We need an AC servo motor for small builders of presses and robot axes, who order from our catalogue and do their own repairs. A 20 mm ball screw with 20 mm lead runs right through the motor, and the motor turns the nut. The rating is 750 W at 3,000 rpm: 2.39 N·m continuous and 9 N·m peak. Thrust reaches 2,500 N either way. Their amplifier gives three-phase 200 V, 3.9 A continuous and 15 A peak, and it reads 2,000 pulses a turn. With the power off, the motor must hold its rated torque. There's 24 V at 0.5 A for that.

The motor goes into a plate from the nut side, through a 107 H7 bore, and is held by six M5 screws on a 118 mm circle. The nut's barrel is 46 mm across and 40 mm long, with four M5 on a 57 mm circle in two pairs 60° apart. Its flange seats 50 mm ahead of the plate. A light bracket needs one radial M5 at the top, 94.5 mm from the axis and 9.5 mm ahead of the plate. Keep the motor under 320 mm long without its leads, and under 7.5 kg, because one person lifts it in. These are indoor machines, so IP40 will do. A damaged lead must be replaceable without opening the motor.

We'll build 3,000 a year, and works cost should stay under €320. We're motor winders and turners. Our needle winder needs at least 1.6 mm clear between neighbouring coils. We only have two fitters for final assembly, so anything that needs measuring or adjusting should be done on the bench beforehand where possible.

# The design

## What the screw and the plate ask

- **Torque:** 750 W at 314 rad/s is 2.39 N·m. The nut turns at motor speed, so there is no gearing.
- **Thrust:** 2π × 9 N·m / 0.020 m = 2,830 N, or about 2,500 N after friction. The motor must carry it both ways.
- **Bore:** the 20 mm screw gets a 22 mm hole through the shaft. That hole sets the size of every bearing, seal and brake part around it.
- **Plate:** everything behind the flange has to pass a 107 mm bore.

## Getting an 80 mm core through a 107 mm hole

| Choice | Option | Result |
|---|---|---|
| Body outline | plain 86 mm square | 121.6 mm across corners; does not enter |
| | plain 75 mm square | enters, but cannot hold an 80 mm core |
| | **86 mm square, notched corners** | 101.7 mm across the lobes; enters |
| Thrust bearing | two single-row 35 × 72 × 17 | 34 mm long, and must be matched |
| | **one double-row 35 × 72 × 27** | 27 mm long, takes thrust both ways |
| Brake position | between front bearing and stator | saves no length; rotor must come out to reach it |
| | **behind the rear bearing** | reached from the rear |

Each notch leaves two lobes. One takes an M5 tie bolt; the others serve the encoder's base and cover. From the hub's face to the end of the shaft the motor is 50 + 240 = 290 mm long.

## Carrying the thrust

The double-row bearing sits in the front bracket's neck, close to the plate. Rearward thrust goes from the hub's shoulder through the bearing into the bracket, which hangs on four M5 screws: 2,500 / 4 = 625 N each. The same screws also carry the keeper's clamp on the bearing, which is still to be worked out with its tightening torque. Forward thrust goes through the slotted nut on the shaft and the bearing into a keeper threaded M80 × 1.5 in the flange, then to the customer's six screws: 417 N each.

The smallest shaft section in that path is the relief behind the front journal, 32.7 mm outside and 22 mm inside: 2,500 N over 460 mm² is 5.4 MPa. The 4.5 mm web behind the nut's bore also bends, with a lever of 5.75 mm from the nut's screws: 6 × 2,500 × 5.75 / (π × 45.5 × 4.5²) is about 30 MPa. Even trebled for the sharp corners, the web's 90 MPa stays well under the 200 MPa or so that C45 endures in reversed bending, so stiffness and bearing sizes govern the shaft. The rear bearing, 30 × 47 × 9, slides against a wave washer, so the shaft can grow when hot.

## Torque from a 50 mm core

The rotor is 48.2 mm across and 50 mm long, with a 0.4 mm air gap. Rated torque needs a shear of 2.39 / (π × 0.0482² × 0.05 / 2) = 13 kPa, and peak torque 49 kPa. That calls for NdFeB magnets.

Twelve slots and eight poles cog 24 times a turn, every 15°. Two rows of magnets, stepped by half of that, 7.5°, largely cancel it. The magnets lie on milled flats under an aramid band.

Each tooth has 38 turns of 0.71 mm wire, with four coils in series per phase. I estimate 0.65 N·m per ampere hot, and about 14.5 A at 9 N·m, where the iron begins to saturate. The winder gets a 1.8 mm lane between coils, which a plastic wedge then fills to part the phases. Current density is 3.9 / 0.396 = 9.8 A/mm². That is high, so the continuous rating depends on heat leaving through the frame and plate.

## Keeping the core tight in aluminium

The extruded frame is shrunk onto the welded core with 0.10 to 0.15 mm of interference. Aluminium outgrows steel by about 0.0009 mm per degree on 80 mm, so the least fit lets go near 130 °C; a pin keys the core as well. Shrinking distorts the frame, so its joint faces and registers are turned afterwards, true to the core's bore. Both bearings then follow the magnetic centre.

## Holding a dead axis

Six springs of 37 N press an armature onto a friction disc, and the disc onto a fixed plate: 2 × 0.28 × 223 N × 25.2 mm = 3.15 N·m. A 24 V coil of 10.5 W draws 0.44 A to release it. Three spacers set the air gap, so the brake is built and measured on the bench before it reaches final assembly.

The disc floats on a square hub. Its play, with that of the armature, gives about 1.3° of lash, or 1.3 / 360 × 20 = 0.07 mm at the screw.

## Reading position round a screw

A glass disc with 2,000 lines rides on a carrier round the shaft's stub, and the board is a ring. At 24.5 mm radius the line pitch is 77 µm. A wall with a lip seal keeps brake dust out. A shim sets the disc's gap. It is picked at the bench, from the summed lengths of bracket, frame, housing and encoder base, less that of the shaft with its front bearing on; these pieces then stay together. Slots in the board trim the commutation angle.

## Leads that plug in from outside

The power lead has two plugs, one for the phases and one for brake and earth. The signal lead has one. All go in through windows in the top wall, under screwed outlet covers. Crimp clamps between ribs take the pull, and rubber bushes close the openings. The phases can be plugged in without the earth, which could leave the housing live after a fault. The two plugs must therefore be joined, so that neither goes in alone. How is still to be worked out: one socket sits on the stator and the other on the housing, and the core's height, held within 0.3 mm, shifts one against the other. The link must give by that much along the motor, yet not let one plug tilt out, and it has only the 3.3 mm between the plugs' heads. Its fit is then to be tried.

## What each piece is made of

The cost aim rules out cutting the hollow body ends from solid; 3,000 a year can carry dies. The bracket cores out its lobes to suit pressure casting. The brake housing keeps thick corners, so it is gravity cast with a riser on each.

| Pieces | Material | Process |
|---|---|---|
| Front bracket, ribbed ring, encoder base and cover | A380 | die cast, turned, drilled |
| Brake housing | A356 | gravity die cast, turned |
| Stator frame | 6063-T6 | extruded, bored |
| Flange, keeper, disc carrier, seal cap | 6061-T6 | turned |
| Shaft | C45 | forged, turned, ground |
| Brake hub | C45 | turned, milled, ground |
| Rotor yoke | S355 | turned from tube, flats milled |
| Laminations | M400-50A | stamped, welded, ground |
| Insulators, wedges, lead guard, outlets | PBT-GF30 | injection moulded |
| Slot liners, label | PET; liners to be laminated with aramid, which the model doesn't show yet | die cut; liners also folded |
| Brake core, spacers | 11SMnPb30 | turned; core also milled |
| Armature, brake plate | S235 | laser cut, ground, drilled; armature also milled |
| Brake shim | stainless 304 | laser cut |
| Brake springs | spring steel | coiled |
| Friction disc | bakelite | pressed, faced |
| Bushes, gaskets | NBR | moulded; cut |
| Encoder board | FR4 | etched, populated |

Bearings, seals, magnets, code disc, detector, connectors and fasteners are bought.

## Building it, and taking it apart

Stator, rotor, brake and encoder parts are built separately. Ring, flange and bracket are screwed together, then the rotor goes in from the front and the keeper is tightened. The stator and housing follow from the rear, and four tie bolts clamp them. The brake hub slides in with the brake released. Encoder and cover come last. Both leads are packed loose, with their outlets, and go on once the motor is in the customer's plate. Until then, tape closes the two windows against dust and chips.

## Check against the brief

Two changes I ask for are still missing from the model below: joined power plugs, and aramid on the slot liners. The plugs hold up the motor's release.

| Target | Verdict |
|---|---|
| 2.39 N·m at 3,000 rpm on 3.9 A | to be tested, above all for temperature |
| 9 N·m within 15 A | to be tested; estimate 14.5 A |
| 2,500 N both ways | met for the shaft: 90 MPa at its corners against about 200; not shown for the neck screws, 625 N each plus the keeper's clamp; bearing life to be tested |
| Hold 2.39 N·m; 24 V, 0.5 A | 3.15 N·m calculated, friction to be tested; 0.44 A |
| 2,000 pulses | met, 2,000 lines |
| Nut, screw, plate screws, bracket thread | met: nut bore 46 mm across and 44 mm deep, four M5 on 57 mm, seat 50 mm ahead; 22 mm hole for the screw; six holes on 118 mm; M5 at 94.5 and 9.5 mm |
| Pass the 107 mm bore | met as delivered, with the leads loose: 106.2 mm at the neck, 101.7 mm across the lobes. Fitted outlets would not pass, as they reach about 55 mm from the axis, against 53.5; the leads go on afterwards, and come off before the motor is taken out |
| Under 320 mm | met, 290 mm |
| Under 7.5 kg | estimate 6.4 kg, to be weighed |
| IP40 | front gap 0.5 mm, backed by a sealed bearing; to be tested |
| Lead replaced from outside | met for access; **missed for safety** until the power plugs are joined, since the phases can go in without the earth |
| Winder's lane 1.6 mm | met, 1.8 mm |
| Measuring done on the bench | met for the brake and the encoder's shim; the encoder's angle is still set in final assembly, as it needs the whole motor |
| €320 | not costed; pieces, bought parts and assembly must be priced before release; dies, an extruded frame and springless seals serve it |

Four weak spots stay open. The builders must be asked whether the first two suit their repairs; their answer isn't in yet. The front bearing sits ahead of the bonded yoke, so changing it is a factory job. For builders who do their own repairs, the catalogue lists the rotor complete with bearings and keeper, and with a set of shims for the encoder; the encoder is then set anew, and whether they can do that with their own tools is to be tried. The brake's leads end in front of the housing's web, so exchanging the brake means taking the housing off. The screw has only 1 mm of clearance all round, which limits its whip; the longest free screw for 3,000 rpm is still to be worked out for the catalogue. The brake must still release as it wears; I estimate up to a 0.26 mm gap, from 0.08 to 0.16 mm new. That is to be tried with the coil at 120 °C and on 21.6 V, and the catalogue then needs a wear limit.

design.py (build123d, millimetres) builds the pieces and their assembly, and ends with product, the parts list, where each made piece names the folder of its shop programs. Its other words: bodies: what moves as one, the first standing still; joins: how the copies of a body hold; joints: a tree, each at 0 in the pose drawn; after: joints that move first; stops: copies that meet at the end of a range; springs: their two ends; cables: drawn only; order: each copy with the way it comes from, and how far; show: about six seconds of the product at work; stands: false if it is held, hung or bolted down; mounted: what a wall, door or bench holds; part_of: the larger machine; yearly: how many are made in a year; spec: the ratings, loads, sizes and flows of such a product; drives: what moves each axis; tools: tool points with their payload; tolerances: datums, sizes and fits that matter, by piece. Part 1 of 3:

FILE: design.py
"""Hollow-shaft AC servo motor, 750 W, with holding brake, optical encoder and round flange.

Round pieces are built about Z, with +Z toward the hub and +Y up. Profiles are rows of
(diameter, z), (diameter, z, chamfer) or (diameter, z, Round(radius)).
"""
from functools import cache
from math import asin, copysign, cos, pi, radians, sin, tan
from typing import NamedTuple

from build123d import *


# ---- Stations along the axis, from the flange's mounting face
X_HUB, X_NECK, X_FRAME, X_HOUSING, X_BASE, X_COVER, X_REAR, X_STUB = 50, -8.5, -66, -124, -190, -197, -227, -240
ROTOR_ANGLE = -6

# ---- Fits and shop allowances
SLIP, CLOSE_SLIP, PRESS, GROUND_SLIP, GLUE_GAP, DOWEL_PLAY = 0.05, 0.02, 0.08, 0.03, 0.05, 0.2  # on the diameter
EDGE, LEAD_IN = 0.3, 0.5
STOCK, GRAVITY_STOCK, SPOT_FACE = 0.6, 1.05, 0.5  # on the machined faces of pressure and gravity die castings, and under heads
DRAFT, CORE_DRAFT, PIN_DRAFT, CAST_R = 0.5, 2, 1.5, 0.8
PITCH = {3: 0.5, 4: 0.7, 5: 0.8, 6: 1}
CLEAR, HEAD_SEAT = {3: 3.4, 5: 5.5}, {3: 6, 5: 9}

# ---- Square body: each notched corner leaves two lobes, one of which takes a tie bolt
BODY, NOTCH, LOBE_R, NOTCH_R = 86, 30, 4, 4.5
LOBE = (25, 37.8)
BOLT_LOBES = [(LOBE[0], LOBE[1]), (LOBE[1], -LOBE[0]), (-LOBE[0], -LOBE[1]), (-LOBE[1], LOBE[0])]
COVER_LOBES = [(-LOBE[0], LOBE[1]), (LOBE[0], -LOBE[1])]
BASE_LOBES = [(LOBE[1], LOBE[0]), (-LOBE[1], -LOBE[0])]
FREE_LOBES = COVER_LOBES + BASE_LOBES
LOBE_CORE_D, DOWEL_D, DOWEL_L, DOWEL_AT = 6.2, 3, 10, (-39.8, 18)
BOLT_L, WINDOW_L, WINDOW_W = 130, 5.5, 9.4
SPIGOT_L, FRONT_REGISTER, STATOR_D, HOUSING_REGISTER, REAR_REGISTER = 2.8, 78, 80, 80.3, 77
CORD, GLAND_W, GLAND_DEPTH = 1, 1.3, 0.8  # O-rings at the roots of the spigots

# ---- Flange: pilot 107 h7 and six M5 on a 118 circle, for the host machine
FLANGE_D, FLANGE_T, PILOT_D, MOUNT_PCD, MOUNT_HOLE = 128, 5, 107, 118, 6
NECK_PCD, NECK_SCREW_L, NECK_DOWEL_D, NECK_DOWEL_L, BOSS_D, BOSS_L = 92, 25, 4, 24, 78.4, 3
NECK_ANGLES, DOWEL_ANGLE, KEEPER_THREAD, FINE_PITCH = range(0, 360, 90), 45, 80, 1.5

# ---- Ribbed ring
RING_D, RING_BACK, RING_FRONT, RING_FLOOR, RING_BORE, RING_HOLE = 131, 1.5, 18.5, 8, 104.6, 82
POCKET_R, SCREW_POCKET_R, SCREW_POCKET_HALF, THIN_RIB, WIDE_RIB, RIB_PAD = (55.2, 63.6), (54, 63.9), 6.5, 1.5, 3, 5.5
SCREW_POCKET_FLOOR_R = 0.5  # leaves a flat for the head of an M5 screw
LUG_R, LUG_HALF, LUG_BACK, LUG_FRONT, LUG_WALL, LUG_CORNER, LUG_ROOT = 94.5, 24.5, 2.5, 16, 5, 9, 5
SLOT_R, SLOT_CORNER, LUG_EDGE, LUG_THREAD, X_LUG_THREAD = 71.5, 6, 1, 5, 9.5

# ---- Bearing keeper, the bright front disc
KEEPER_D, KEEPER_FACE, KEEPER_T, KEEPER_BOSS_D, KEEPER_BOSS, KEEPER_BLEND = 104, 19, 5, 80, 21.5, 1.5
SPANNER_W, SPANNER_R, SPANNER_DEPTH = 6, 42, 3

# ---- Bearings and seals (bore, outside, width)
FRONT_BEARING, X_FRONT_BEARING = (35, 72, 27), -36
REAR_BEARING, X_REAR_BEARING = (30, 47, 9), -152.5
DUST_SEAL, REAR_SEAL, NUT_D, NUT_L, WAVE_GAP = (29, 38, 4), (28, 35, 4), 53, 11, 1.5
KEEPER_BORE, KEEPER_RELIEF = 56, 62
JOURNAL_PRESS, FRONT_LIMITS, REAR_LIMITS = 0.01, (-0.008, 0.003), (-0.008, 0.001)  # together k5 to ISO 286
FRONT_JOURNAL, REAR_JOURNAL = FRONT_BEARING[0] + JOURNAL_PRESS, REAR_BEARING[0] + JOURNAL_PRESS

# ---- Front bracket
NECK_D, NECK_L, COLLAR_D, COLLAR_L, COLLAR_BLEND = 105.5, 20.5, 102.5, 10.5, 3
BEYOND = NECK_D + 4  # a diameter clear of all the body's castings
BRACKET_L = X_NECK - X_FRAME
SQUARE_L = BRACKET_L - NECK_L - COLLAR_L

# ---- Shaft: the hub takes a flanged ball nut, 46 H7 with four M5 on a 57 circle
HUB_D, HUB_BORE, HUB_PCD, HUB_HOLES, THROUGH_BORE, STUB_D = 68, 46, 57, (60, 120, 240, 300), 22, 28
HUB_DEPTH, HUB_TAP, X_HUB_BACK, X_THREAD_END = 44, 12, 1.5, -49
ABUTMENT_D, SHOULDER_D, YOKE_SEAT, BRAKE_SEAT, X_BRAKE_HUB, X_STUB_ROOT = 45, 33.1, 32, 29, -184, -197.5
CLIP_GROOVE, CLIP_GROOVE_W, CLIP_T = 27.6, 1.6, 1.5  # for a retaining ring DIN 471 29x1.5
FLAT_DEPTH, FLAT_L = 0.5, 6

# ---- Stator, 12 slots. The pack is gauged under pressure to its height within 0.3, by a sheet more or less,
# and welded along three grooves; 2.2 stays free between it and the housing's spigot
SHEET_T, SHEETS, X_STACK = 0.5, 100, -119
STACK = SHEET_T * SHEETS
X_MIDDLE = X_STACK + STACK / 2
SLOTS, STATOR_BORE = 12, 49
# The least interference, which keeps the hot frame tight on the pack: the welded pack is ground on a mandrel, and the frame bored under size.
# The shrink opens the frame, so both its registers are cut afterwards, true to the pack's bore
STATOR_SHRINK, PACK_LIMITS, FRAME_LIMITS = 0.1, (0, 0.02), (-0.03, 0)
BRACKET_LIMITS, HOUSING_LIMITS = (-0.03, 0), (0, 0.03)  # each spigot centres its bearing: 0.01 tight to 0.05 loose in the frame
WELD_ANGLES, WELD_GROOVE_D, WELD_GROOVE_PCD = range(105, 360, 120), 3, 81.4
# The frame's pin leads the pack in by its notch, and keys it
STATOR_PIN_L, STATOR_PIN_ANGLE, X_STATOR_PIN, KEY_NOTCH_R, KEY_NOTCH_W = 6, 75, -105, 38, DOWEL_D + DOWEL_PLAY
TOOTH_W, SLOT_MOUTH, SLOT_LIP, SLOT_START, SLOT_BOTTOM, SLOT_FILLET = 7, 2.5, 25.4, 26.3, 35.2, 0.8
PEG_D, PEG_PCD, PEG_L = 2, 72, 2.5

# ---- Winding, insulated for 200 V: 2.5 of creepage to the core over the insulators' edges and the liners' lips.
# The needle's lane stays free between two coils, and then takes the wedge that parts their phases
INSULATOR_D, INSULATOR_T, INSULATOR_H, INSULATOR_WALL = 74.4, 2.5, 7.5, 1.3
LINER_T, LINER_PLAY, COIL_R, NEEDLE_LANE = 0.25, 0.02, (26.9, 33.8, 34.8), 1.8
WEDGE_L, WEDGE_W, WEDGE_NOSE = 62, 5.6, 3
GUARD_BORE, GUARD_DEPTH, GUARD_WALL, GUARD_L, TENON_W, TENON_L = 49.2, 5.2, 1.2, 12, 4, 2
X_GUARD = X_STACK - INSULATOR_H

# ---- Rotor, 8 poles: crowned magnets on flats, in two rows that are stepped by half a cogging period.
# Cogging stays under 2 % of the rated torque, and the hot motor gives 0.65 N m an ampere
POLES, YOKE_D, YOKE_FLATS, AIR_GAP, SKEW = 8, 43, 40, 0.4, 7.5
MAGNET_W, MAGNET_T, MAGNET_L, MAGNET_CROWN = 16, 3.8, 25, 16


class Key(NamedTuple):
    """A parallel key to DIN 6885 A, with the depths of its keyways."""
    width: float
    length: float
    in_shaft: float
    in_hub: float
    seat: float
    station: float


YOKE_KEY = Key(4, 25, 2.5, 1.8, YOKE_SEAT, X_MIDDLE)
BRAKE_KEY = Key(3, 8, 1.8, 1.4, BRAKE_SEAT, X_BRAKE_HUB - 0.4)

# ---- Brake, spring applied, built and tried as a unit: 2 faces x 0.28 x 223 N x 25.2 mm = 3.15 N m.
# Spacers, armature and disc are each finished within 0.015, for a new gap of 0.08 to 0.16. On 21.6 V and at 120 C
# the coil pulls 540 N over a gap of 0.12, and still lifts the armature over 0.26
BRAKE_D, BRAKE_BORE, BRAKE_PCD, X_WEB, WEB_T = 73, 32.5, 65, -157, 4
CORE_L, GROOVE_D, GROOVE_DEPTH, POCKET_D, SPRING_DEPTH, HEAD_DEPTH = 21.5, (44.5, 57.5), 17, 6, 13, 11.5
BRAKE_GAP, ARMATURE_T, DISC_T, PLATE_T, DISC_D, PLATE_BORE = 0.12, 4.8, 4.5, 2.8, 57, 46
SPACER_D, SPACER_PILOT_D, SPACER_PILOT_L, BRAKE_PLAY = 7, 5, 1.5, 0.1
DISC_PLAY = 0.25  # the moulded disc floats on its hub; with the play in the armature's slots, the lash is 0.7 degrees each way
SQUARE_HUB, SQUARE_HUB_D, SQUARE_HUB_L, SHIM_T = 36, 44, 5, 0.05
SPRING_D, SPRING_WIRE, SPRING_COILS, SPRING_FREE = 5.5, 0.9, 8, 17.5
MOUNT_ANGLES, SPACER_ANGLES, SPRING_ANGLES = range(30, 360, 120), range(90, 360, 120), range(0, 360, 60)
EARTH_ANGLE, LEAD_ANGLE, LEAD_HOLE, LEAD_BORE, LEAD_R, LEAD_DEPTH, LEAD_BUSH_L = 330, 90, 6, 4.3, 30.5, 6, 9
SPACER_L, SPRING_L = BRAKE_GAP + ARMATURE_T + DISC_T, SPRING_DEPTH + SHIM_T + BRAKE_GAP
X_CORE = X_WEB - CORE_L
X_SHIM, X_GROOVE_FLOOR = X_CORE - SHIM_T, X_CORE + GROOVE_DEPTH
X_ARMATURE, X_DISC, X_CLIP = X_SHIM - BRAKE_GAP - ARMATURE_T, X_SHIM - SPACER_L, X_BRAKE_HUB - SQUARE_HUB_L

# ---- Brake housing, encoder base and cover
FRAME_L, HOUSING_L, BASE_L, COVER_L = X_FRAME - X_HOUSING, X_HOUSING - X_BASE, X_BASE - X_COVER, X_COVER - X_REAR
REAR_BODY = BODY - 2 * HOUSING_L * tan(radians(DRAFT))  # the castings taper by their draft
X_BEARING_BOSS, BASE_WEB, COVER_WALL, COVER_SEAT, COVER_SCREW_L = -139, 5.5, 3, 4.5, 40
CAP_D, CAP_RIM, CAP_SEAT, CAP_L = 45, 1, 42, 6.5

# ---- Two sockets under one window: the phases' is held by the stator, that of brake and earth is screwed to the housing.
# Their rows of contacts stand 7.3 apart, with the lead guard's floor between them
SOCKET_T, SOCKET_FOOT, SOCKET_TOP, PLUG_H = 5, 26.2, 36.6, 2.5
POWER_PITCH, POWER_SOCKET_W, BRAKE_PITCH, BRAKE_SOCKET_W = 4, 13, 3, 10.5
SOCKET_RIB, EAR_ANGLES, EAR_PCD, EAR_T = (33.4, 1.2), (75, 105), 66.6, 1.5  # the rib's level and size
X_POWER_SOCKET, X_BRAKE_SOCKET = X_GUARD - GUARD_DEPTH + SOCKET_T / 2, X_BEARING_BOSS + SOCKET_T / 2
X_WINDOW, POWER_WINDOW, WINDOW_R, WINDOW_FLOOR = -132.6, (12.4, 13.6), 2, 36.3  # along, across

# ---- Encoder. A shim at the shaft's shoulder sets the disc's gap to the mask; a flat in line with the keyways clocks
# the carrier to the magnets, and the board's slots trim what is left of the commutation angle
POST_PCD, POST_L, POST_ANGLES, TRACK_R, LED_PEG = 65, 12, range(30, 360, 120), 24.5, 4
CARRIER_D, CARRIER_L, CARRIER_FLANGE, SET_SCREW_Z, SET_SCREW_ANGLES = 35.4, 14, 40, 4, (90, 210)
CODE_D, CODE_T, X_CARRIER, X_CODE, MASK_GAP, LED_GAP = 56, 1, -198, -204.5, 0.3, 1
CODE_BOND = 0.3  # a ring of silicone adhesive, which takes up the 0.02 by which the hot carrier outgrows the glass
BOARD_D, BOARD_BORE, BOARD_T, BOARD_FLAT, BOARD_HOLE, BOARD_SLOT = 73, 38, 1.6, 33, 3.2, 4.9
HEADER, HEADER_Y, LED_PADS, DETECTOR = (14.5, 5, 4.3), 29.5, [(-32.5, -4), (-32.5, -7.6)], (8, 11)
X_BOARD = X_COVER - POST_L
X_PLUG = X_BOARD - BOARD_T - HEADER[2] / 2
SIGNAL_WINDOW, SIGNAL_PITCH = (6, 15), 1.25  # the plug goes in through the window once the cover is on


class Outlet(NamedTuple):
    """A cable outlet, measured from the middle between its two screws."""
    station: float
    level: float
    front: float
    rear: float
    half: float
    ridge: float
    height: float
    front_cut: float
    rear_cut: float
    screw: float
    channel: float
    cable: float
    pockets: list


POWER = Outlet(-129, 43.7, 12, 15, 16, 9, 11, 7, 1.5, 12.4, 7, 7.5, [(-9, 12, 8.5, 4.6), (6.2, 9.9, 3, 2.6)])
SIGNAL = Outlet(-215.5, 43.05, 8, 11, 13, 6.5, 10.5, 5, 5.5, 9.8, 4.8, 5.5, [])
OUTLET_WALL, OUTLET_SHOULDER, OUTLET_SEAT, CABLE_H, BUSH_L, GASKET_T = 1.6, 4.5, 4, 4.7, 3.2, 1
BUSH_SQUEEZE, BUSH_GRIP = 1.1, 0.7
# A clamp is pinched onto each jacket; its ears lie between ribs of the outlet, against pull, push and twist
CLAMP_L, CLAMP_T, CLAMP_BITE, CLAMP_EAR, CLAMP_RIB, CLAMP_PLAY = 3.5, 0.6, 0.6, (2.5, 3.2), 1.3, 0.1
LABEL, LABEL_R, X_LABEL = (26, 42, 0.1), 1, -95.5
AXIS_Z = RING_D / 2

# ---- The leads, gathered by one tie behind the motor and coiled in another. They are drawn plugged in, but are packed loose;
# the coil is undone before the screw goes through
TIE_W, TIE_T, TIE_TAIL, HANK_D = 3.6, 1.1, 5, 21.5
LEAD_TIE = Plane((-239, 15, AXIS_Z + 55), x_dir=(0.3, 1, 0), z_dir=(-1, 0.3, 0))
HANK_TIE = Plane((-299, 18, AXIS_Z + 22), x_dir=(0.1, 1, 0.065), z_dir=(0.35, -0.1, 1))


# ======================================================================== features
def slope(length, degrees):
    """What a diameter changes by over a drafted length."""
    return 2 * length * tan(radians(degrees))


def polar(r, degrees):
    return r * cos(radians(degrees)), r * sin(radians(degrees))


def circle_of(pcd, angles):
    return [polar(pcd / 2, a) for a in angles]


class Round(float):
    """A corner's radius, in place of its chamfer."""


def chamfered(rows):
    """The corners of a closed profile as (diameter, z), with its chamfers cut."""
    corners = []
    for before, row, after in zip(rows[-1:] + rows[:-1], rows, rows[1:] + rows[:1]):
        here = Vector(row[0] / 2, row[1])
        cut = [here + (Vector(n[0] / 2, n[1]) - here).normalized() * row[2] for n in (before, after)] if row[2:] else [here]
        corners += [(2 * p.X, p.Y) for p in cut]
    return corners


def half_section(rows):
    rounds = [row for row in rows if isinstance(row[-1], Round)]
    with BuildSketch(Plane.XZ) as section:
        with BuildLine():
            Polyline([(d / 2, z) for d, z in chamfered([row[:2] if row in rounds else row for row in rows])], close=True)
        make_face()
        for d, z, radius in rounds:
            fillet(section.vertices().sort_by_distance((d / 2, z))[0], radius)
    return section.sketch


def ring_section(bore, outside, z0, z1, edge=0):
    return half_section([(d, z, edge) if edge and d else (d, z) for d, z in ((bore, z0), (outside, z0), (outside, z1), (bore, z1))])


class Bore(BasePartObject):
    """A round hole of any profile, sunk along -Z at each location."""

    def __init__(self, rows):
        tool = Solid.revolve(half_section([(0, rows[0][1]), *rows, *([(0, rows[-1][1])] if rows[-1][0] else [])]).face(), 360, Axis.Z)
        super().__init__(tool, mode=Mode.SUBTRACT)


class Pocket(BasePartObject):
    """A cast pocket under its outline, with draft and a radius round its floor."""

    def __init__(self, outline, depth, draft, radius=CAST_R):
        tool = Solid.extrude_taper(outline.face(), (0, 0, -depth), draft)
        super().__init__(tool.fillet(radius, tool.faces().sort_by(Axis.Z)[0].edges()), mode=Mode.SUBTRACT)


def drilled(d, depth):
    return [(d + 2 * EDGE, 1), (d + 2 * EDGE, 0), (d, -EDGE), (d, -depth), (0, -depth - 0.18 * d)]


def tapped(d, depth):
    core, floor = d - PITCH[d], depth + 2 * PITCH[d]
    return [(d, 1), (d, -depth), (core, -depth), (core, -floor), (0, -floor - 0.18 * core)]


def cored(d, depth):
    return [(d, 1), (d, 0), (d - slope(depth, PIN_DRAFT), -depth, Round(CAST_R))]


def facing(z, way=1):
    """A face square to the axis that looks toward the hub (1) or the rear (-1), as places for holes."""
    return lambda points: Locations([Location((x, y, z), (0 if way > 0 else 180, 0, 0)) for x, y in points])


def on_top(level, points):
    """Places on the top face, given as (across, along)."""
    return Locations([Location((x, level, z), (-90, 0, 0)) for x, z in points])


def radial(r, degrees, z):
    """A place on a round face, with Z pointing outward."""
    return Pos(*polar(r, degrees), z) * Rot(0, 0, degrees) * Rot(0, 90, 0)


def body_section(width, z):
    """The square with its four notched corners; a narrower one is the same outline, set in."""
    inset = (BODY - width) / 2
    with BuildSketch(Plane.XY.offset(z)) as section:
        Rectangle(width, 2 * (NOTCH - inset))
        Rectangle(2 * (NOTCH - inset), width)
        fillet([v for v in section.vertices() if abs(abs(v.X) - abs(v.Y)) < 1], NOTCH_R + inset)
        fillet([v for v in section.vertices() if max(abs(v.X), abs(v.Y)) > width / 2 - 1], LOBE_R - inset)
    return section.sketch


def sector(radii, angles, ribs, corner, z):
    """A pocket between two radii and two radial ribs."""
    first, last = ([Vector(polar(r, a)) + Vector(polar(shift, a + 90)) for r in (0.7 * radii[0], 2 * radii[1])] for a,
                   shift in zip(angles, (ribs[0] / 2, -ribs[1] / 2)))
    with BuildSketch(Plane.XY.offset(z)) as pocket:
        Circle(radii[1])
        Circle(radii[0], mode=Mode.SUBTRACT)
        Polygon(*first, polar(2 * radii[1], sum(angles) / 2), *last[::-1], align=None, mode=Mode.INTERSECT)
        fillet([v for v in pocket.vertices() if abs(v.Y) > 1e-3], corner)
    return pocket.sketch


def corner_window(lobe, z):
    """The opening that frees a screw's head in a lobe."""
    with BuildSketch(Plane.XY.offset(z)) as window:
        with Locations(tuple(p + copysign(WINDOW_W / 2, p) for p in lobe)):
            RectangleRounded(2 * WINDOW_W, 2 * WINDOW_W, WINDOW_W / 2)
    return window.sketch


def lobe_core(side, degrees, z):
    """A core that follows the thick metal from a lobe toward the middle of its flat."""
    with BuildSketch(Plane.XY.offset(z).rotated((0, 0, degrees))) as core:
        with Locations((side * (LOBE[0] - 2.2), LOBE[1] + 0.6)):
            SlotOverall(10.6, 5, rotation=-side * 15)
    return core.sketch


def gland(register, z, way):
    """Rows of a register's mouth with its O-ring recess; way points out of the piece."""
    outside, floor = register + 2 * GLAND_W, z - way * GLAND_DEPTH
    return [(outside, z), (outside, floor), (register, floor, EDGE)]


# ======================================================================== flange end
FLANGE_PROFILE = [
    (KEEPER_THREAD, FLANGE_T, EDGE), (FLANGE_D - SLIP, FLANGE_T, LEAD_IN), (FLANGE_D - SLIP, 0, EDGE), (PILOT_D - 0.02, 0),
    (PILOT_D - 0.02, X_NECK, LEAD_IN), (BOSS_D, X_NECK, LEAD_IN), (BOSS_D, X_NECK + BOSS_L + 0.5), (KEEPER_THREAD, X_NECK + BOSS_L + 0.5)]
MOUNT_HOLES, NECK_SCREWS = circle_of(MOUNT_PCD, range(0, 360, 60)), circle_of(NECK_PCD, NECK_ANGLES)
NECK_DOWEL = polar(NECK_PCD / 2, DOWEL_ANGLE)


def make_flange():
    with BuildPart() as flange:
        revolve(half_section(FLANGE_PROFILE))
        with Locations(MOUNT_HOLES):
            Hole(MOUNT_HOLE / 2)
        with Locations(NECK_SCREWS):
            Hole(CLEAR[5] / 2)
        with facing(FLANGE_T)([NECK_DOWEL]):
            Bore(drilled(NECK_DOWEL_D + DOWEL_PLAY, 20))
    return flange.part


RING_SEAT = [(FLANGE_D, RING_BACK, EDGE), (FLANGE_D, FLANGE_T), (RING_HOLE - 4, FLANGE_T)]
X_RING_PARTING = LUG_BACK + 1.5


def lug_outline():
    with BuildSketch(Plane.XY.offset(X_RING_PARTING)) as lug:
        Circle(LUG_R)
        Polygon((0, 0), polar(2 * LUG_R, 90 - LUG_HALF), polar(2 * LUG_R, 90 + LUG_HALF), align=None, mode=Mode.INTERSECT)
        fillet(lug.vertices().group_by(Axis.Y)[-1], LUG_CORNER)
        Circle(RING_D / 2 - 0.2)
        fillet([v for v in lug.vertices() if 50 < v.Y < RING_D / 2], LUG_ROOT)
    return lug.sketch


@cache
def cast_ribbed_ring():
    depth = RING_FRONT - RING_FLOOR
    slot = sector((SLOT_R, LUG_R - LUG_WALL), (90 - LUG_HALF, 90 + LUG_HALF), [2 * LUG_WALL] * 2, SLOT_CORNER, X_RING_PARTING)
    with BuildPart() as ring:
        for face in (LUG_FRONT, LUG_BACK):
            extrude(lug_outline(), face - X_RING_PARTING, taper=1)
            extrude(slot, face - X_RING_PARTING, taper=-PIN_DRAFT, mode=Mode.SUBTRACT)
        levels = ring.edges().group_by(Axis.Z)
        fillet(levels[0] + levels[-1], LUG_EDGE)
        revolve(half_section([(0, RING_BACK - STOCK), (RING_D - 0.1, RING_BACK - STOCK), (RING_D, X_RING_PARTING),
                              (RING_D - slope(RING_FRONT - X_RING_PARTING, 1), RING_FRONT, LEAD_IN), (0, RING_FRONT)]))
        # The rear recess takes the flange; the ledge behind the keeper takes the neck's screws
        Bore([(RING_BORE + slope(depth, 1), RING_FRONT), (RING_BORE, RING_FLOOR, Round(CAST_R)), (RING_HOLE + 0.3, RING_FLOOR),
              (RING_HOLE, FLANGE_T - STOCK), (FLANGE_D - 2 * STOCK - 0.3, FLANGE_T - STOCK, Round(CAST_R)),
              (FLANGE_D - 2 * STOCK, RING_BACK - STOCK)])
        for a in range(0, 360, 60):
            Pocket(sector(SCREW_POCKET_R, (a - SCREW_POCKET_HALF, a + SCREW_POCKET_HALF), [THIN_RIB] * 2, 3, RING_FRONT), depth, CORE_DRAFT,
                   SCREW_POCKET_FLOOR_R)
            Pocket(sector(POCKET_R, (a + SCREW_POCKET_HALF, a + 30), (THIN_RIB, WIDE_RIB), 1.5, RING_FRONT), depth, CORE_DRAFT)
            Pocket(sector(POCKET_R, (a + 30, a + 60 - SCREW_POCKET_HALF), (WIDE_RIB, THIN_RIB), 1.5, RING_FRONT), depth, CORE_DRAFT)
        with facing(RING_FLOOR)(circle_of(sum(POCKET_R), range(30, 360, 60))):
            Cone((RIB_PAD + slope(depth, CORE_DRAFT)) / 2, RIB_PAD / 2, depth, align=(Align.CENTER, Align.CENTER, Align.MIN))
    return ring.part


def make_ribbed_ring():
    with BuildPart() as ring:
        add(cast_ribbed_ring())
        revolve(half_section([(RING_D + 4, RING_BACK - 2), (RING_D + 4, RING_BACK), *RING_SEAT, (RING_SEAT[-1][0], RING_BACK - 2)]),
                mode=Mode.SUBTRACT)
        for holes, d in ((MOUNT_HOLES, MOUNT_HOLE), (NECK_SCREWS, CLEAR[5]), ([NECK_DOWEL], NECK_DOWEL_D + DOWEL_PLAY)):
            with facing(RING_FLOOR)(holes):
                Bore([(d, 0), (d, -RING_FLOOR)])
        with on_top(LUG_R, [(0, X_LUG_THREAD)]):
            Bore([(LUG_THREAD, 1), (LUG_THREAD, -LUG_WALL - 2)])
    return ring.part


X_KEEPER_NOSE = X_FRONT_BEARING + FRONT_BEARING[2]
X_KEEPER_THREAD = X_NECK + BOSS_L + 1
# The sealed bearing lies behind the long, close gap between keeper and hub
KEEPER_PROFILE = [
    (HUB_D + 1, KEEPER_BOSS, EDGE), (KEEPER_BOSS_D, KEEPER_BOSS, LEAD_IN), (KEEPER_BOSS_D, KEEPER_FACE, Round(KEEPER_BLEND)),
    (KEEPER_D, KEEPER_FACE, LEAD_IN), (KEEPER_D, KEEPER_FACE - KEEPER_T, EDGE), (KEEPER_THREAD - 3, KEEPER_FACE - KEEPER_T),
    (KEEPER_THREAD - 3, FLANGE_T), (KEEPER_THREAD, FLANGE_T), (KEEPER_THREAD, X_KEEPER_THREAD, 1), (FRONT_BEARING[1] - 0.1, X_KEEPER_THREAD),
    (FRONT_BEARING[1] - 0.1, X_KEEPER_NOSE, LEAD_IN), (KEEPER_RELIEF, X_KEEPER_NOSE, EDGE), (KEEPER_RELIEF, X_KEEPER_NOSE + 1),
    (KEEPER_BORE, X_KEEPER_NOSE + 1), (KEEPER_BORE, X_HUB_BACK - 1), (HUB_D + 1, X_HUB_BACK - 1)]
SPANNER_ANGLES = range(45, 360, 90)


def make_bearing_keeper():
    with BuildPart() as keeper:
        revolve(half_section(KEEPER_PROFILE))
        with BuildSketch(Plane.XY.offset(KEEPER_FACE)):
            with PolarLocations(SPANNER_R + 10, len(SPANNER_ANGLES), SPANNER_ANGLES[0]):
                SlotOverall(20, SPANNER_W)
        extrude(amount=-SPANNER_DEPTH, mode=Mode.SUBTRACT)
    return keeper.part


# ======================================================================== body
Z_SHOULDER = X_FRONT_BEARING - X_FRAME
BRACKET_FRONT = [(FRONT_BEARING[1] - 12, Z_SHOULDER), (FRONT_BEARING[1], Z_SHOULDER), (FRONT_BEARING[1], BRACKET_L + BOSS_L, LEAD_IN),
                 (BOSS_D - SLIP, BRACKET_L + BOSS_L, LEAD_IN), (BOSS_D - SLIP, BRACKET_L), (BEYOND, BRACKET_L)]
BRACKET_REAR = [(BEYOND, 0), (FRONT_REGISTER - CLOSE_SLIP, 0), (FRONT_REGISTER - CLOSE_SLIP, -SPIGOT_L, EDGE), (FRONT_BEARING[1] - 12, -SPIGOT_L)]
BOLT_TAP, BOLT_RUN_OUT, NECK_TAP = 10, 3, 10.5
NECK_DOWEL_DEPTH = NECK_DOWEL_L - (RING_FLOOR - X_NECK)


@cache
def cast_front_bracket():
    top, back, boss, collar = BRACKET_L + STOCK, -SPIGOT_L - STOCK, BRACKET_L + BOSS_L + STOCK, SQUARE_L + COLLAR_L
    seat, floor, mouth, pocket_floor = FRONT_BEARING[1] - 0.8, Z_SHOULDER + STOCK, INSULATOR_D + 0.9, SQUARE_L + 2.5
    with BuildPart() as bracket:
        # The flats blend into the collar
        for plane in (Plane.XZ, Plane.YZ):
            with BuildSketch(plane):
                with Locations((0, SQUARE_L - COLLAR_BLEND)):
                    Rectangle(BODY + 2 * COLLAR_BLEND, COLLAR_BLEND, align=(Align.CENTER, Align.MIN))
                    with GridLocations(BODY + 2 * COLLAR_BLEND, 0, 2, 1):
                        Circle(COLLAR_BLEND - 0.1, mode=Mode.SUBTRACT)
            extrude(amount=NOTCH - LOBE_R - 0.5, both=True)
        revolve(half_section([(0, 0), (COLLAR_D - 1.5, 0), (COLLAR_D - 0.4, SQUARE_L), (0, SQUARE_L)]), mode=Mode.INTERSECT)
        extrude(body_section(BODY + slope(SQUARE_L, DRAFT), SQUARE_L), -SQUARE_L - STOCK, taper=DRAFT)
        revolve(half_section([
            (0, back), (FRONT_REGISTER + 1, back), (FRONT_REGISTER + 1.2, -STOCK), (FRONT_REGISTER + 1.2, SQUARE_L), (COLLAR_D, SQUARE_L),
            (COLLAR_D + slope(COLLAR_L, 1), collar), (NECK_D, collar, LEAD_IN), (NECK_D + slope(NECK_L, 1), top), (BOSS_D + 1.2, top),
            (BOSS_D + 1, boss), (0, boss)]))
        # Bearing seat, shoulder, the room for the end windings, and cores in neck and lobes
        Bore([(seat, boss), (seat - slope(boss - floor, PIN_DRAFT), floor, Round(CAST_R)), (64, floor), (64.3, SQUARE_L),
              (mouth - slope(SQUARE_L - back, PIN_DRAFT), SQUARE_L, Round(CAST_R)), (mouth, back)])
        for a in range(0, 360, 45):
            ribs = [7.5 if b % 360 in NECK_ANGLES else 6 if b == DOWEL_ANGLE else 2 for b in (a, a + 45)]
            Pocket(sector((BOSS_D / 2 + 0.8, NECK_D / 2 - 2.8), (a, a + 45), ribs, 2, top), top - pocket_floor, 1.3)
        with facing(top)(NECK_SCREWS):
            Bore(cored(3.8, NECK_TAP))
        with facing(-STOCK, -1)(BOLT_LOBES):
            Bore(cored(4, BOLT_TAP + STOCK))
        for a in range(0, 360, 90):
            extrude(lobe_core(1, a, pocket_floor), BOLT_TAP - pocket_floor, taper=PIN_DRAFT, mode=Mode.SUBTRACT)
            extrude(lobe_core(-1, a, -STOCK), SQUARE_L, taper=PIN_DRAFT, mode=Mode.SUBTRACT)
    return bracket.part


def make_front_bracket():
    with BuildPart() as bracket:
        add(cast_front_bracket())
        revolve(half_section(BRACKET_FRONT + BRACKET_REAR), mode=Mode.INTERSECT)
        with facing(BRACKET_L)(NECK_SCREWS):
            Bore(tapped(5, NECK_TAP))
        with facing(BRACKET_L)([NECK_DOWEL]):
            Bore(drilled(NECK_DOWEL_D, NECK_DOWEL_DEPTH + 1))
        with facing(0, -1)(BOLT_LOBES):
            Hole(2.5, BOLT_TAP + BOLT_RUN_OUT)
        with facing(0, -1)([DOWEL_AT]):
            Bore(drilled(DOWEL_D, DOWEL_L / 2 + 1))
    return bracket.part


Z_STACK_END = X_STACK + STACK - X_HOUSING
FRAME_BORE = [*gland(HOUSING_REGISTER, 0, -1), (HOUSING_REGISTER, SPIGOT_L + EDGE), (STATOR_D, SPIGOT_L + 2 * EDGE), (STATOR_D, Z_STACK_END),
              (FRONT_REGISTER, Z_STACK_END, EDGE), *gland(FRONT_REGISTER, FRAME_L, 1)[::-1]]


def frame_section():
    """The extrusion, with a fine groove along each notch."""
    with BuildSketch() as section:
        add(body_section(BODY, 0))
        Circle(FRONT_REGISTER / 2 - 0.5, mode=Mode.SUBTRACT)
        with Locations(BOLT_LOBES + FREE_LOBES):
            Circle(CLEAR[5] / 2, mode=Mode.SUBTRACT)
        for a in range(0, 360, 90):
            with Locations(Vector(-NOTCH - 0.3, LOBE[1]).rotate(Axis.Z, a)):
                Circle(0.7, mode=Mode.SUBTRACT)
    return section.sketch


def make_stator_frame():
    with BuildPart() as frame:
        extrude(frame_section(), FRAME_L)
        Bore(FRAME_BORE)
        for z, way in ((0, -1), (FRAME_L, 1)):
            with facing(z, way)([DOWEL_AT]):
                Bore(drilled(DOWEL_D + DOWEL_PLAY, DOWEL_L / 2 + 2))
        # The stator's pin lies under the label
        with Locations(radial(BODY / 2, STATOR_PIN_ANGLE, X_STATOR_PIN - X_HOUSING)):
            Bore([(DOWEL_D, 3), (DOWEL_D, KEY_NOTCH_R - BODY / 2)])
    return frame.part


Z_WEB, Z_BOSS, Z_WASHER = X_WEB - X_BASE, X_BEARING_BOSS - X_BASE, X_REAR_BEARING - WAVE_GAP - X_BASE
WEB_HOLE, CORE_PILOT, BRAKE_ROOM = 41, 3, 75
HOUSING_FRONT = [(WEB_HOLE - 4, Z_WASHER), (REAR_BEARING[1], Z_WASHER), (REAR_BEARING[1], Z_BOSS - LEAD_IN),
                 (REAR_BEARING[1] + 4 * LEAD_IN, Z_BOSS + LEAD_IN), (BRAKE_D, HOUSING_L + SPIGOT_L),
                 (HOUSING_REGISTER - SLIP, HOUSING_L + SPIGOT_L, EDGE), (HOUSING_REGISTER - SLIP, HOUSING_L), (BEYOND, HOUSING_L)]
HOUSING_REAR = [(BEYOND, 0), *gland(REAR_REGISTER, 0, -1), (REAR_REGISTER, SPIGOT_L + 0.3), (BRAKE_ROOM, SPIGOT_L + 0.3),
                (BRAKE_ROOM, Z_WEB - CORE_PILOT - 1), (BRAKE_D, Z_WEB - CORE_PILOT), (BRAKE_D, Z_WEB), (WEB_HOLE - 4, Z_WEB)]
CORE_SCREWS, EARTH_SCREW, LEAD_WAY = circle_of(BRAKE_PCD, MOUNT_ANGLES), polar(BRAKE_PCD / 2, EARTH_ANGLE), polar(LEAD_R, LEAD_ANGLE)
EAR_SCREWS = circle_of(EAR_PCD, EAR_ANGLES)
OUTLET_TAP, CORE_TAP, EARTH_TAP, LOBE_TAP, EAR_TAP = 10, 7, 8, 8.5, 7.5


@cache
def cast_brake_housing():
    stock = GRAVITY_STOCK
    top, nose, boss, web = HOUSING_L + stock, HOUSING_L + SPIGOT_L + stock, Z_BOSS, Z_WEB + WEB_T
    front, seat, rear = STATOR_D - 3.6, REAR_BEARING[1] - 2 * stock, BRAKE_ROOM - 2 * stock
    with BuildPart() as housing:
        extrude(body_section(BODY, top), -top - stock, taper=DRAFT)
        revolve(half_section([(0, top), (HOUSING_REGISTER + 2 * stock + 0.2, top), (HOUSING_REGISTER + 2 * stock, nose), (0, nose)]))
        # Winding room, web with the rear bearing's seat, and brake room
        Bore([(front, nose), (front - slope(nose - boss, CORE_DRAFT), boss), (seat, boss),
              (seat - slope(boss - Z_WASHER, CORE_DRAFT), Z_WASHER + stock), (WEB_HOLE, Z_WASHER + stock), (WEB_HOLE + 0.4, Z_WEB - stock),
              (rear - slope(Z_WEB, CORE_DRAFT), Z_WEB - stock, Round(2 * CAST_R)), (rear, -stock)])
        ribs = sorted([*MOUNT_ANGLES, *EAR_ANGLES, EARTH_ANGLE, MOUNT_ANGLES[0] + 360])
        for span in zip(ribs, ribs[1:]):
            Pocket(sector((REAR_BEARING[1] / 2 + 4, front / 2 - 1.2), span, (8, 8), 2, boss), boss - web, CORE_DRAFT)
        for lobe in BOLT_LOBES:
            extrude(corner_window(lobe, -stock), WINDOW_L - SPOT_FACE + stock, taper=CORE_DRAFT, mode=Mode.SUBTRACT)
    return housing.part


def outlet_screws(outlet, origin):
    return [(side * outlet.screw, outlet.station - origin) for side in (-1, 1)]


def plug_window(station, size):
    """The opening in a top wall through which plugs go in."""
    with BuildSketch(Plane.XZ.offset(-WINDOW_FLOOR)) as window:
        with Locations((0, station)):
            RectangleRounded(*size[::-1], WINDOW_R)
    return window.sketch


def make_brake_housing():
    with BuildPart() as housing:
        add(cast_brake_housing())
        revolve(half_section(HOUSING_FRONT + HOUSING_REAR), mode=Mode.INTERSECT)
        with facing(0, -1)(BOLT_LOBES):
            CounterBoreHole(CLEAR[5] / 2, HEAD_SEAT[5] / 2, WINDOW_L)
        with facing(HOUSING_L)([DOWEL_AT]):
            Bore(drilled(DOWEL_D, DOWEL_L / 2 + 1))
        for holes, d, depth in (([EARTH_SCREW], 4, EARTH_TAP), (EAR_SCREWS, 3, EAR_TAP)):
            with facing(Z_BOSS)(holes):
                Bore(tapped(d, depth))
        with facing(Z_WEB, -1)([LEAD_WAY]):
            Bore([(LEAD_HOLE + 0.2, 1), (LEAD_HOLE + 0.2, -WEB_T - 1)])
        for z, holes, depth in ((Z_WEB, CORE_SCREWS, CORE_TAP), (0, BASE_LOBES + COVER_LOBES, LOBE_TAP)):
            with facing(z, -1)(holes):
                Bore(tapped(3, depth))
        with on_top(BODY / 2, outlet_screws(POWER, X_BASE)):
            Bore([(3, 1), (3, -OUTLET_TAP)])
        extrude(plug_window(X_WINDOW - X_BASE, POWER_WINDOW), BODY / 2, dir=(0, 1, 0), mode=Mode.SUBTRACT)
    return housing.part


SPIGOT_BORE, BASE_HOLE = BRAKE_D + 1, BRAKE_SEAT + 1
BASE_FRONT = [(BASE_HOLE, BASE_WEB + 1), (BRAKE_D - 2, BASE_L + SPIGOT_L), (REAR_REGISTER - SLIP, BASE_L + SPIGOT_L, EDGE),
              (REAR_REGISTER - SLIP, BASE_L), (BEYOND, BASE_L)]
BASE_REAR = [(BEYOND, 0), (REAR_REGISTER - SLIP, 0), (REAR_REGISTER - SLIP, -SPIGOT_L, EDGE), (SPIGOT_BORE, -SPIGOT_L), (SPIGOT_BORE, 0),
             (DUST_SEAL[1], 0, LEAD_IN), (DUST_SEAL[1], DUST_SEAL[2]), (BASE_HOLE, DUST_SEAL[2])]
POSTS, LED_AT = circle_of(POST_PCD, POST_ANGLES), (TRACK_R, 0)


@cache
def cast_encoder_base():
    front, back = BASE_L + SPIGOT_L + STOCK, -SPIGOT_L - STOCK
    with BuildPart() as base:
        extrude(body_section(REAR_BODY, BASE_L + STOCK), -BASE_L - 2 * STOCK, taper=DRAFT)
        revolve(half_section([(0, back), (REAR_REGISTER + 1, back), (REAR_REGISTER + 1.2, -STOCK), (REAR_REGISTER + 1.2, BASE_L + STOCK),
                              (REAR_REGISTER + 1, front), (0, front)]))
        # A wall with a lip seal, between the brake's dust and the encoder
        seat, floor = DUST_SEAL[1] - 2 * STOCK, DUST_SEAL[2] - STOCK
        Bore([(SPIGOT_BORE + 0.4, front), (SPIGOT_BORE, BASE_WEB, Round(CAST_R)), (BASE_HOLE - 1.4, BASE_WEB), (BASE_HOLE - 1.1, floor),
              (seat - 0.4, floor, Round(CAST_R)), (seat, -STOCK), (SPIGOT_BORE - 1.2, -STOCK, Round(CAST_R)), (SPIGOT_BORE - 0.9, back)])
    return base.part


def make_encoder_base():
    with BuildPart() as base:
        add(cast_encoder_base())
        revolve(half_section(BASE_FRONT + BASE_REAR), mode=Mode.INTERSECT)
        for holes, d in ((COVER_LOBES + BASE_LOBES, CLEAR[3]), (POSTS, 3)):
            with Locations(holes):
                Hole(d / 2)
        with facing(0, -1)([LED_AT]):
            Bore(drilled(LED_PEG, 3.5))
    return base.part


COVER_FRONT = [(CAP_SEAT, CAP_L + 1), (BRAKE_D - 4, CAP_L + 1), (BRAKE_D - 4, COVER_L - SPIGOT_L - 0.3), (REAR_REGISTER, COVER_L - SPIGOT_L - 0.3),
               *gland(REAR_REGISTER, COVER_L, 1)[::-1], (BEYOND, COVER_L)]
COVER_REAR = [(BEYOND, -1), (CAP_D + 0.2, -1), (CAP_D + 0.2, CAP_RIM), (CAP_SEAT, CAP_RIM, LEAD_IN)]


@cache
def cast_encoder_cover():
    top, mouth = COVER_L + STOCK, REAR_REGISTER - 0.7
    with BuildPart() as cover:
        extrude(body_section(REAR_BODY, top), -top, taper=DRAFT)
        chamfer(cover.faces().sort_by(Axis.Z)[0].edges(), LEAD_IN)
        Bore([(mouth, top), (mouth - slope(top - COVER_WALL, PIN_DRAFT), COVER_WALL, Round(2 * CAST_R)), (CAP_SEAT + 7, COVER_WALL, Round(CAST_R)),
              (CAP_SEAT + 6.4, CAP_L), (CAP_SEAT - 0.8, CAP_L), (CAP_SEAT - 1.4, 0)])
        with facing(0, -1)(COVER_LOBES):
            Bore(cored(LOBE_CORE_D, COVER_SEAT - SPOT_FACE))
        # Two of these cored holes take the heads of the base's screws
        for lobes, floor in ((BOLT_LOBES + BASE_LOBES, COVER_WALL + 1.5), (COVER_LOBES, COVER_SEAT + 3.5)):
            with facing(top)(lobes):
                Bore(cored(LOBE_CORE_D, top - floor))
    return cover.part


def make_encoder_cover():
    with BuildPart() as cover:
        add(cast_encoder_cover())
        revolve(half_section(COVER_FRONT + COVER_REAR), mode=Mode.INTERSECT)
        with facing(0, -1)(COVER_LOBES):
            CounterBoreHole(CLEAR[3] / 2, HEAD_SEAT[3] / 2, COVER_SEAT)
        with on_top(REAR_BODY / 2, outlet_screws(SIGNAL, X_REAR)):
            Bore([(3, 1), (3, -OUTLET_TAP)])
        extrude(plug_window(X_PLUG - X_REAR, SIGNAL_WINDOW), BODY / 2, dir=(0, 1, 0), mode=Mode.SUBTRACT)
    return cover.part


Z_REAR_SEAL = 2
CAP_PROFILE = [(STUB_D + 0.6, 0, EDGE), (CAP_D, 0, EDGE), (CAP_D, CAP_RIM), (CAP_SEAT + PRESS, CAP_RIM), (CAP_SEAT + PRESS, CAP_L, LEAD_IN),
               (REAR_SEAL[1], CAP_L, LEAD_IN), (REAR_SEAL[1], Z_REAR_SEAL), (STUB_D + 0.6, Z_REAR_SEAL)]


def make_seal_cap():
    with BuildPart() as cap:
        revolve(half_section(CAP_PROFILE))
    return cap.part


# ======================================================================== rotor
X_JOURNAL, X_JOURNAL_END, X_RELIEF = X_REAR_BEARING + REAR_BEARING[2], X_REAR_BEARING - 1, X_FRONT_BEARING + 1
RELIEF_D, RELIEF_L = FRONT_BEARING[0] - 2.3, 3
YOKE_FIT, HUB_FIT = YOKE_SEAT - GROUND_SLIP, BRAKE_SEAT - GROUND_SLIP  # yoke and brake hub slide on over their keys
SHAFT_OUTSIDE = [
    (HUB_D, X_HUB, 0.8), (HUB_D, X_HUB_BACK, LEAD_IN), (ABUTMENT_D, X_HUB_BACK), (ABUTMENT_D, X_KEEPER_NOSE, 0.8),
    (FRONT_JOURNAL, X_KEEPER_NOSE),
    (FRONT_JOURNAL, X_RELIEF), (RELIEF_D, X_RELIEF), (RELIEF_D, X_RELIEF - RELIEF_L), (FRONT_BEARING[0], X_RELIEF - RELIEF_L),
    (FRONT_BEARING[0], X_THREAD_END, 0.7), (SHOULDER_D, X_THREAD_END), (SHOULDER_D, X_STACK + STACK), (YOKE_FIT, X_STACK + STACK),
    (YOKE_FIT, X_JOURNAL, EDGE),
    (REAR_JOURNAL, X_JOURNAL), (REAR_JOURNAL, X_JOURNAL_END), (REAR_BEARING[0] - 0.2, X_JOURNAL_END - 1), (REAR_BEARING[0] - 0.2, X_BRAKE_HUB),
    (HUB_FIT, X_BRAKE_HUB), (HUB_FIT, X_STUB_ROOT, 0.2), (STUB_D, X_STUB_ROOT), (STUB_D, X_STUB, 0.8)]
SHAFT_INSIDE = [(THROUGH_BORE, X_STUB, 0.8), (THROUGH_BORE, X_HUB - HUB_DEPTH, LEAD_IN), (HUB_BORE, X_HUB - HUB_DEPTH), (HUB_BORE, X_HUB, 0.8)]
NUT_HOLES = circle_of(HUB_PCD, HUB_HOLES)
X_FLAT = X_CARRIER - CARRIER_L + SET_SCREW_Z


def key_plane(key):
    return Plane((0, key.seat / 2 - key.in_shaft, key.station), x_dir=(0, 0, 1), z_dir=(0, 1, 0))

def make_shaft():
    with BuildPart() as shaft:
        revolve(half_section(SHAFT_OUTSIDE + SHAFT_INSIDE))
        revolve(ring_section(CLIP_GROOVE, HUB_D, X_CLIP - CLIP_GROOVE_W, X_CLIP), mode=Mode.SUBTRACT)
        with Locations((0, STUB_D / 2, X_FLAT)):
            Box(STUB_D, 2 * FLAT_DEPTH, FLAT_L, mode=Mode.SUBTRACT)
        with facing(X_HUB)(NUT_HOLES):
            Bore(tapped(5, HUB_TAP))
        for key in (YOKE_KEY, BRAKE_KEY):
            with BuildSketch(key_plane(key)):
                SlotOverall(key.length, key.width)
            extrude(amount=key.width, mode=Mode.SUBTRACT)
    return shaft.part


def hub_keyway(key):
    with BuildSketch() as keyway:
        Rectangle(key.width + SLIP, key.seat / 2 + key.in_hub, align=(Align.CENTER, Align.MIN))
    return keyway.sketch


YOKE_PROFILE = [(YOKE_SEAT, 0, LEAD_IN), (YOKE_D, 0, EDGE), (YOKE_D, STACK, EDGE), (YOKE_SEAT, STACK, EDGE)]
BAND_BORE, ROTOR_D = YOKE_FLATS + 2 * MAGNET_T, STATOR_BORE - 2 * AIR_GAP
# Where each row begins along the yoke, and the angle of its first flat; the keyway lies under a corner
MAGNET_ROWS = [(z, (360 / POLES + side * SKEW) / 2) for z, side in ((MAGNET_L, 1), (0, -1))]


def make_rotor_yoke():
    """The step between the two rows of flats is the magnets' stop."""
    with BuildPart() as yoke:
        for z, angle in MAGNET_ROWS:
            with BuildSketch(Plane.XY.offset(z)):
                RegularPolygon(YOKE_FLATS / 2, POLES, major_radius=False, rotation=angle + 180 / POLES)
            extrude(amount=MAGNET_L)
        revolve(half_section(YOKE_PROFILE), mode=Mode.INTERSECT)
        extrude(hub_keyway(YOKE_KEY), STACK, mode=Mode.SUBTRACT)
    return yoke.part


def make_magnet():
    """On the rotor's axis, as it lies on its flat."""
    with BuildPart() as magnet:
        with BuildSketch():
            with Locations((YOKE_FLATS / 2, 0)):
                Rectangle(MAGNET_T + 1, MAGNET_W, align=(Align.MIN, Align.CENTER))
            with Locations((BAND_BORE / 2 - MAGNET_CROWN, 0)):
                Circle(MAGNET_CROWN, mode=Mode.INTERSECT)
        extrude(amount=MAGNET_L)
    return magnet.part


def make_ring(bore, outside, length, edge=0):
    with BuildPart() as ring:
        revolve(ring_section(bore, outside, 0, length, edge))
    return ring.part


# ======================================================================== stator
HALF_SLOT = 180 / SLOTS
SLOT_ANGLES, TOOTH_ANGLES, PEG_ANGLES = range(0, 360, 360 // SLOTS), range(15, 360, 360 // SLOTS), range(15, 360, 120)


def flank(r, inset=0):
    """Half the width of a slot at a distance along its middle."""
    return r * tan(radians(HALF_SLOT)) - (TOOTH_W / 2 + inset) / cos(radians(HALF_SLOT))


SLOT_SIDE = [(STATOR_BORE / 2 - 1, SLOT_MOUTH / 2), (SLOT_LIP, SLOT_MOUTH / 2), (SLOT_START, flank(SLOT_START)), (SLOT_BOTTOM, flank(SLOT_BOTTOM))]


def slotted_disc(bore, outside):
    with BuildSketch() as slot:
        Polygon(*[(r, -w) for r, w in SLOT_SIDE], *SLOT_SIDE[::-1], align=None)
        fillet(slot.vertices().group_by(Axis.X)[-1], SLOT_FILLET)
    with BuildSketch() as disc:
        Circle(outside / 2)
        Circle(bore / 2, mode=Mode.SUBTRACT)
        with PolarLocations(0, SLOTS):
            add(slot.sketch, mode=Mode.SUBTRACT)
    return disc.sketch


def make_lamination():
    with BuildPart() as sheet:
        extrude(slotted_disc(STATOR_BORE, STATOR_D + STATOR_SHRINK), SHEET_T)
        for holes, d in ((circle_of(PEG_PCD, PEG_ANGLES), PEG_D), (circle_of(WELD_GROOVE_PCD, WELD_ANGLES), WELD_GROOVE_D)):
            with Locations(holes):
                Hole(d / 2)
        with PolarLocations(KEY_NOTCH_R, 1, STATOR_PIN_ANGLE):
            Box(DOWEL_D, KEY_NOTCH_W, 4 * SHEET_T, align=(Align.MIN, Align.CENTER, Align.CENTER), mode=Mode.SUBTRACT)
    return sheet.part


def make_insulator():
    """Covers one end of the stack; the outer wall and a tab on each tooth keep the end turns in place. Three notches take the lead guard."""
    with BuildPart() as insulator:
        extrude(slotted_disc(STATOR_BORE + 0.4, INSULATOR_D), INSULATOR_T)
        inside, lean = INSULATOR_D - 2 * INSULATOR_WALL, slope(INSULATOR_H - INSULATOR_T, 1)
        revolve(half_section([(inside, INSULATOR_T), (INSULATOR_D, INSULATOR_T), (INSULATOR_D - lean, INSULATOR_H), (inside + lean, INSULATOR_H)]))
        with BuildSketch(Plane.XY.offset(INSULATOR_T)):
            with PolarLocations(COIL_R[0] - 0.9, SLOTS, TOOTH_ANGLES[0]):
                Rectangle(1.4, TOOTH_W - 0.4)
        extrude(amount=INSULATOR_H - INSULATOR_T, taper=1)
        with facing(0, -1)(circle_of(PEG_PCD, PEG_ANGLES)):
            Cone(PEG_D / 2 - 0.05, PEG_D / 2 - 0.15, PEG_L, align=(Align.CENTER, Align.CENTER, Align.MIN))
        with BuildSketch(Plane.XY.offset(INSULATOR_H)):
            with PolarLocations(inside / 2, len(PEG_ANGLES), PEG_ANGLES[0]):
                Rectangle(4 * INSULATOR_WALL, TENON_W + 0.1)
        extrude(amount=-TENON_L - 0.2, mode=Mode.SUBTRACT)
    return insulator.part


LINER_L, LINER_BEND = STACK + 2 * INSULATOR_T, SLOT_FILLET - LINER_T
TIP = Vector(SLOT_SIDE[2]) - Vector(SLOT_SIDE[1])  # along the underside of a tooth's tip


def under_tip(w, inset):
    """How far along the slot the underside of a tooth's tip lies, at a distance from the slot's middle."""
    return SLOT_LIP + ((w - SLOT_MOUTH / 2) * TIP.X + inset * TIP.length) / TIP.Y


def liner_side(inset):
    """The corners of a liner's side, from the edge of its lip to the slot's bottom."""
    lip = Vector(SLOT_SIDE[1]) + Vector(TIP.Y, -TIP.X).normalized() * inset
    root = lip + TIP * ((flank(lip.X, inset) - lip.Y) / (TIP.Y - TIP.X * tan(radians(HALF_SLOT))))
    return [lip, root, Vector(SLOT_BOTTOM - inset, flank(SLOT_BOTTOM - inset, inset))]


def make_slot_liner():
    """A U whose two lips are folded in under the teeth's tips."""
    with BuildPart() as liner:
        with BuildSketch() as section:
            sides = [[*[(p.X, -p.Y) for p in side], *[(p.X, p.Y) for p in side[::-1]]]
                     for side in map(liner_side, (LINER_PLAY, LINER_PLAY + LINER_T))]
            Polygon(*sides[0], *sides[1][::-1], align=None)
            for side, radius in zip(sides, (LINER_BEND + LINER_T, LINER_BEND)):
                fillet([section.vertices().sort_by_distance(corner)[0] for corner in side[1:-1]], radius)
        extrude(amount=LINER_L / 2, both=True)
    return liner.part


COIL_INSIDE = TOOTH_W / 2 + LINER_T + LINER_PLAY + 0.01


def coil_build(r):
    """How thick the turns lie on a tooth at a radius: up to the needle's lane, and less toward the slot's bottom."""
    return r * tan(radians(HALF_SLOT)) - NEEDLE_LANE / 2 / cos(radians(HALF_SLOT)) - COIL_INSIDE if r < COIL_R[-1] else 0.8


def make_coil():
    with BuildPart() as coil:
        for r in COIL_R:
            with BuildSketch(Plane.YZ.offset(r)):
                RectangleRounded(2 * (COIL_INSIDE + coil_build(r)), LINER_L + 2 * coil_build(r), coil_build(r) + 1)
        loft(ruled=True)
        Box(2 * STATOR_D, 2 * COIL_INSIDE, LINER_L, mode=Mode.SUBTRACT)
    return coil.part


WEDGE_BACK = SLOT_BOTTOM - LINER_T - LINER_PLAY - 0.1


def make_slot_wedge():
    """A T: its head shuts the slot's mouth over the liner's lips, and its web stands between the two coils."""
    web, head, lining = NEEDLE_LANE / 2 - LINER_PLAY, WEDGE_W / 2, LINER_T + 2 * LINER_PLAY
    under_coil = lambda w: (COIL_R[0] - LINER_PLAY) / cos(radians(HALF_SLOT)) - w * tan(radians(HALF_SLOT))
    side = [(under_tip(w, lining), w) for w in (SLOT_MOUTH / 2, head)] + [(under_coil(w), w) for w in (head, web)] + [(WEDGE_BACK, web)]
    with BuildPart() as wedge:
        with BuildSketch():
            Polygon(*[(r, -w) for r, w in side], *side[::-1], align=None)
        extrude(amount=WEDGE_L / 2, both=True)
        # Both ends are pointed, to find their way between the coils
        with BuildSketch(Plane.YZ) as plan:
            Rectangle(WEDGE_W + 1, WEDGE_L)
            chamfer(plan.vertices(), WEDGE_NOSE - 0.2)
        extrude(amount=SLOT_BOTTOM, mode=Mode.INTERSECT)
    return wedge.part


def socket_section(play=0, top=SOCKET_TOP):
    """The power socket seen along the motor, with the rib on each end by which it is held."""
    body, ribs = (POWER_SOCKET_W, SOCKET_FOOT, top), (POWER_SOCKET_W + 2 * SOCKET_RIB[1], SOCKET_RIB[0], sum(SOCKET_RIB))
    with BuildSketch() as section:
        for width, low, high in (body, ribs):
            with Locations((0, (low + high) / 2)):
                Rectangle(width + 2 * play, high - low + 2 * play)
    return section.sketch


def guard_room():
    """The channel for links and leads, with the socket's seat between two cheeks; the mould's core forms it."""
    inner, outer, lean = GUARD_BORE + 2 * GUARD_WALL, INSULATOR_D - 2 * GUARD_WALL, slope(GUARD_DEPTH, 1)
    with BuildPart() as room:
        revolve(half_section([(inner, 0), (outer, 0), (outer - lean, GUARD_DEPTH, Round(0.4)), (inner + lean, GUARD_DEPTH, Round(0.4))]))
        with BuildSketch(Plane.XY.offset(GUARD_DEPTH)):
            with Locations((0, SOCKET_RIB[0] - GUARD_WALL - 0.2)):
                Rectangle(POWER_SOCKET_W + 2 * (SOCKET_RIB[1] + GUARD_WALL + 0.2), 6, align=(Align.CENTER, Align.MIN))
        extrude(amount=-GUARD_DEPTH, taper=1, mode=Mode.SUBTRACT)
        extrude(socket_section(0.14, STATOR_D / 2), GUARD_DEPTH, taper=1)
    return room.part
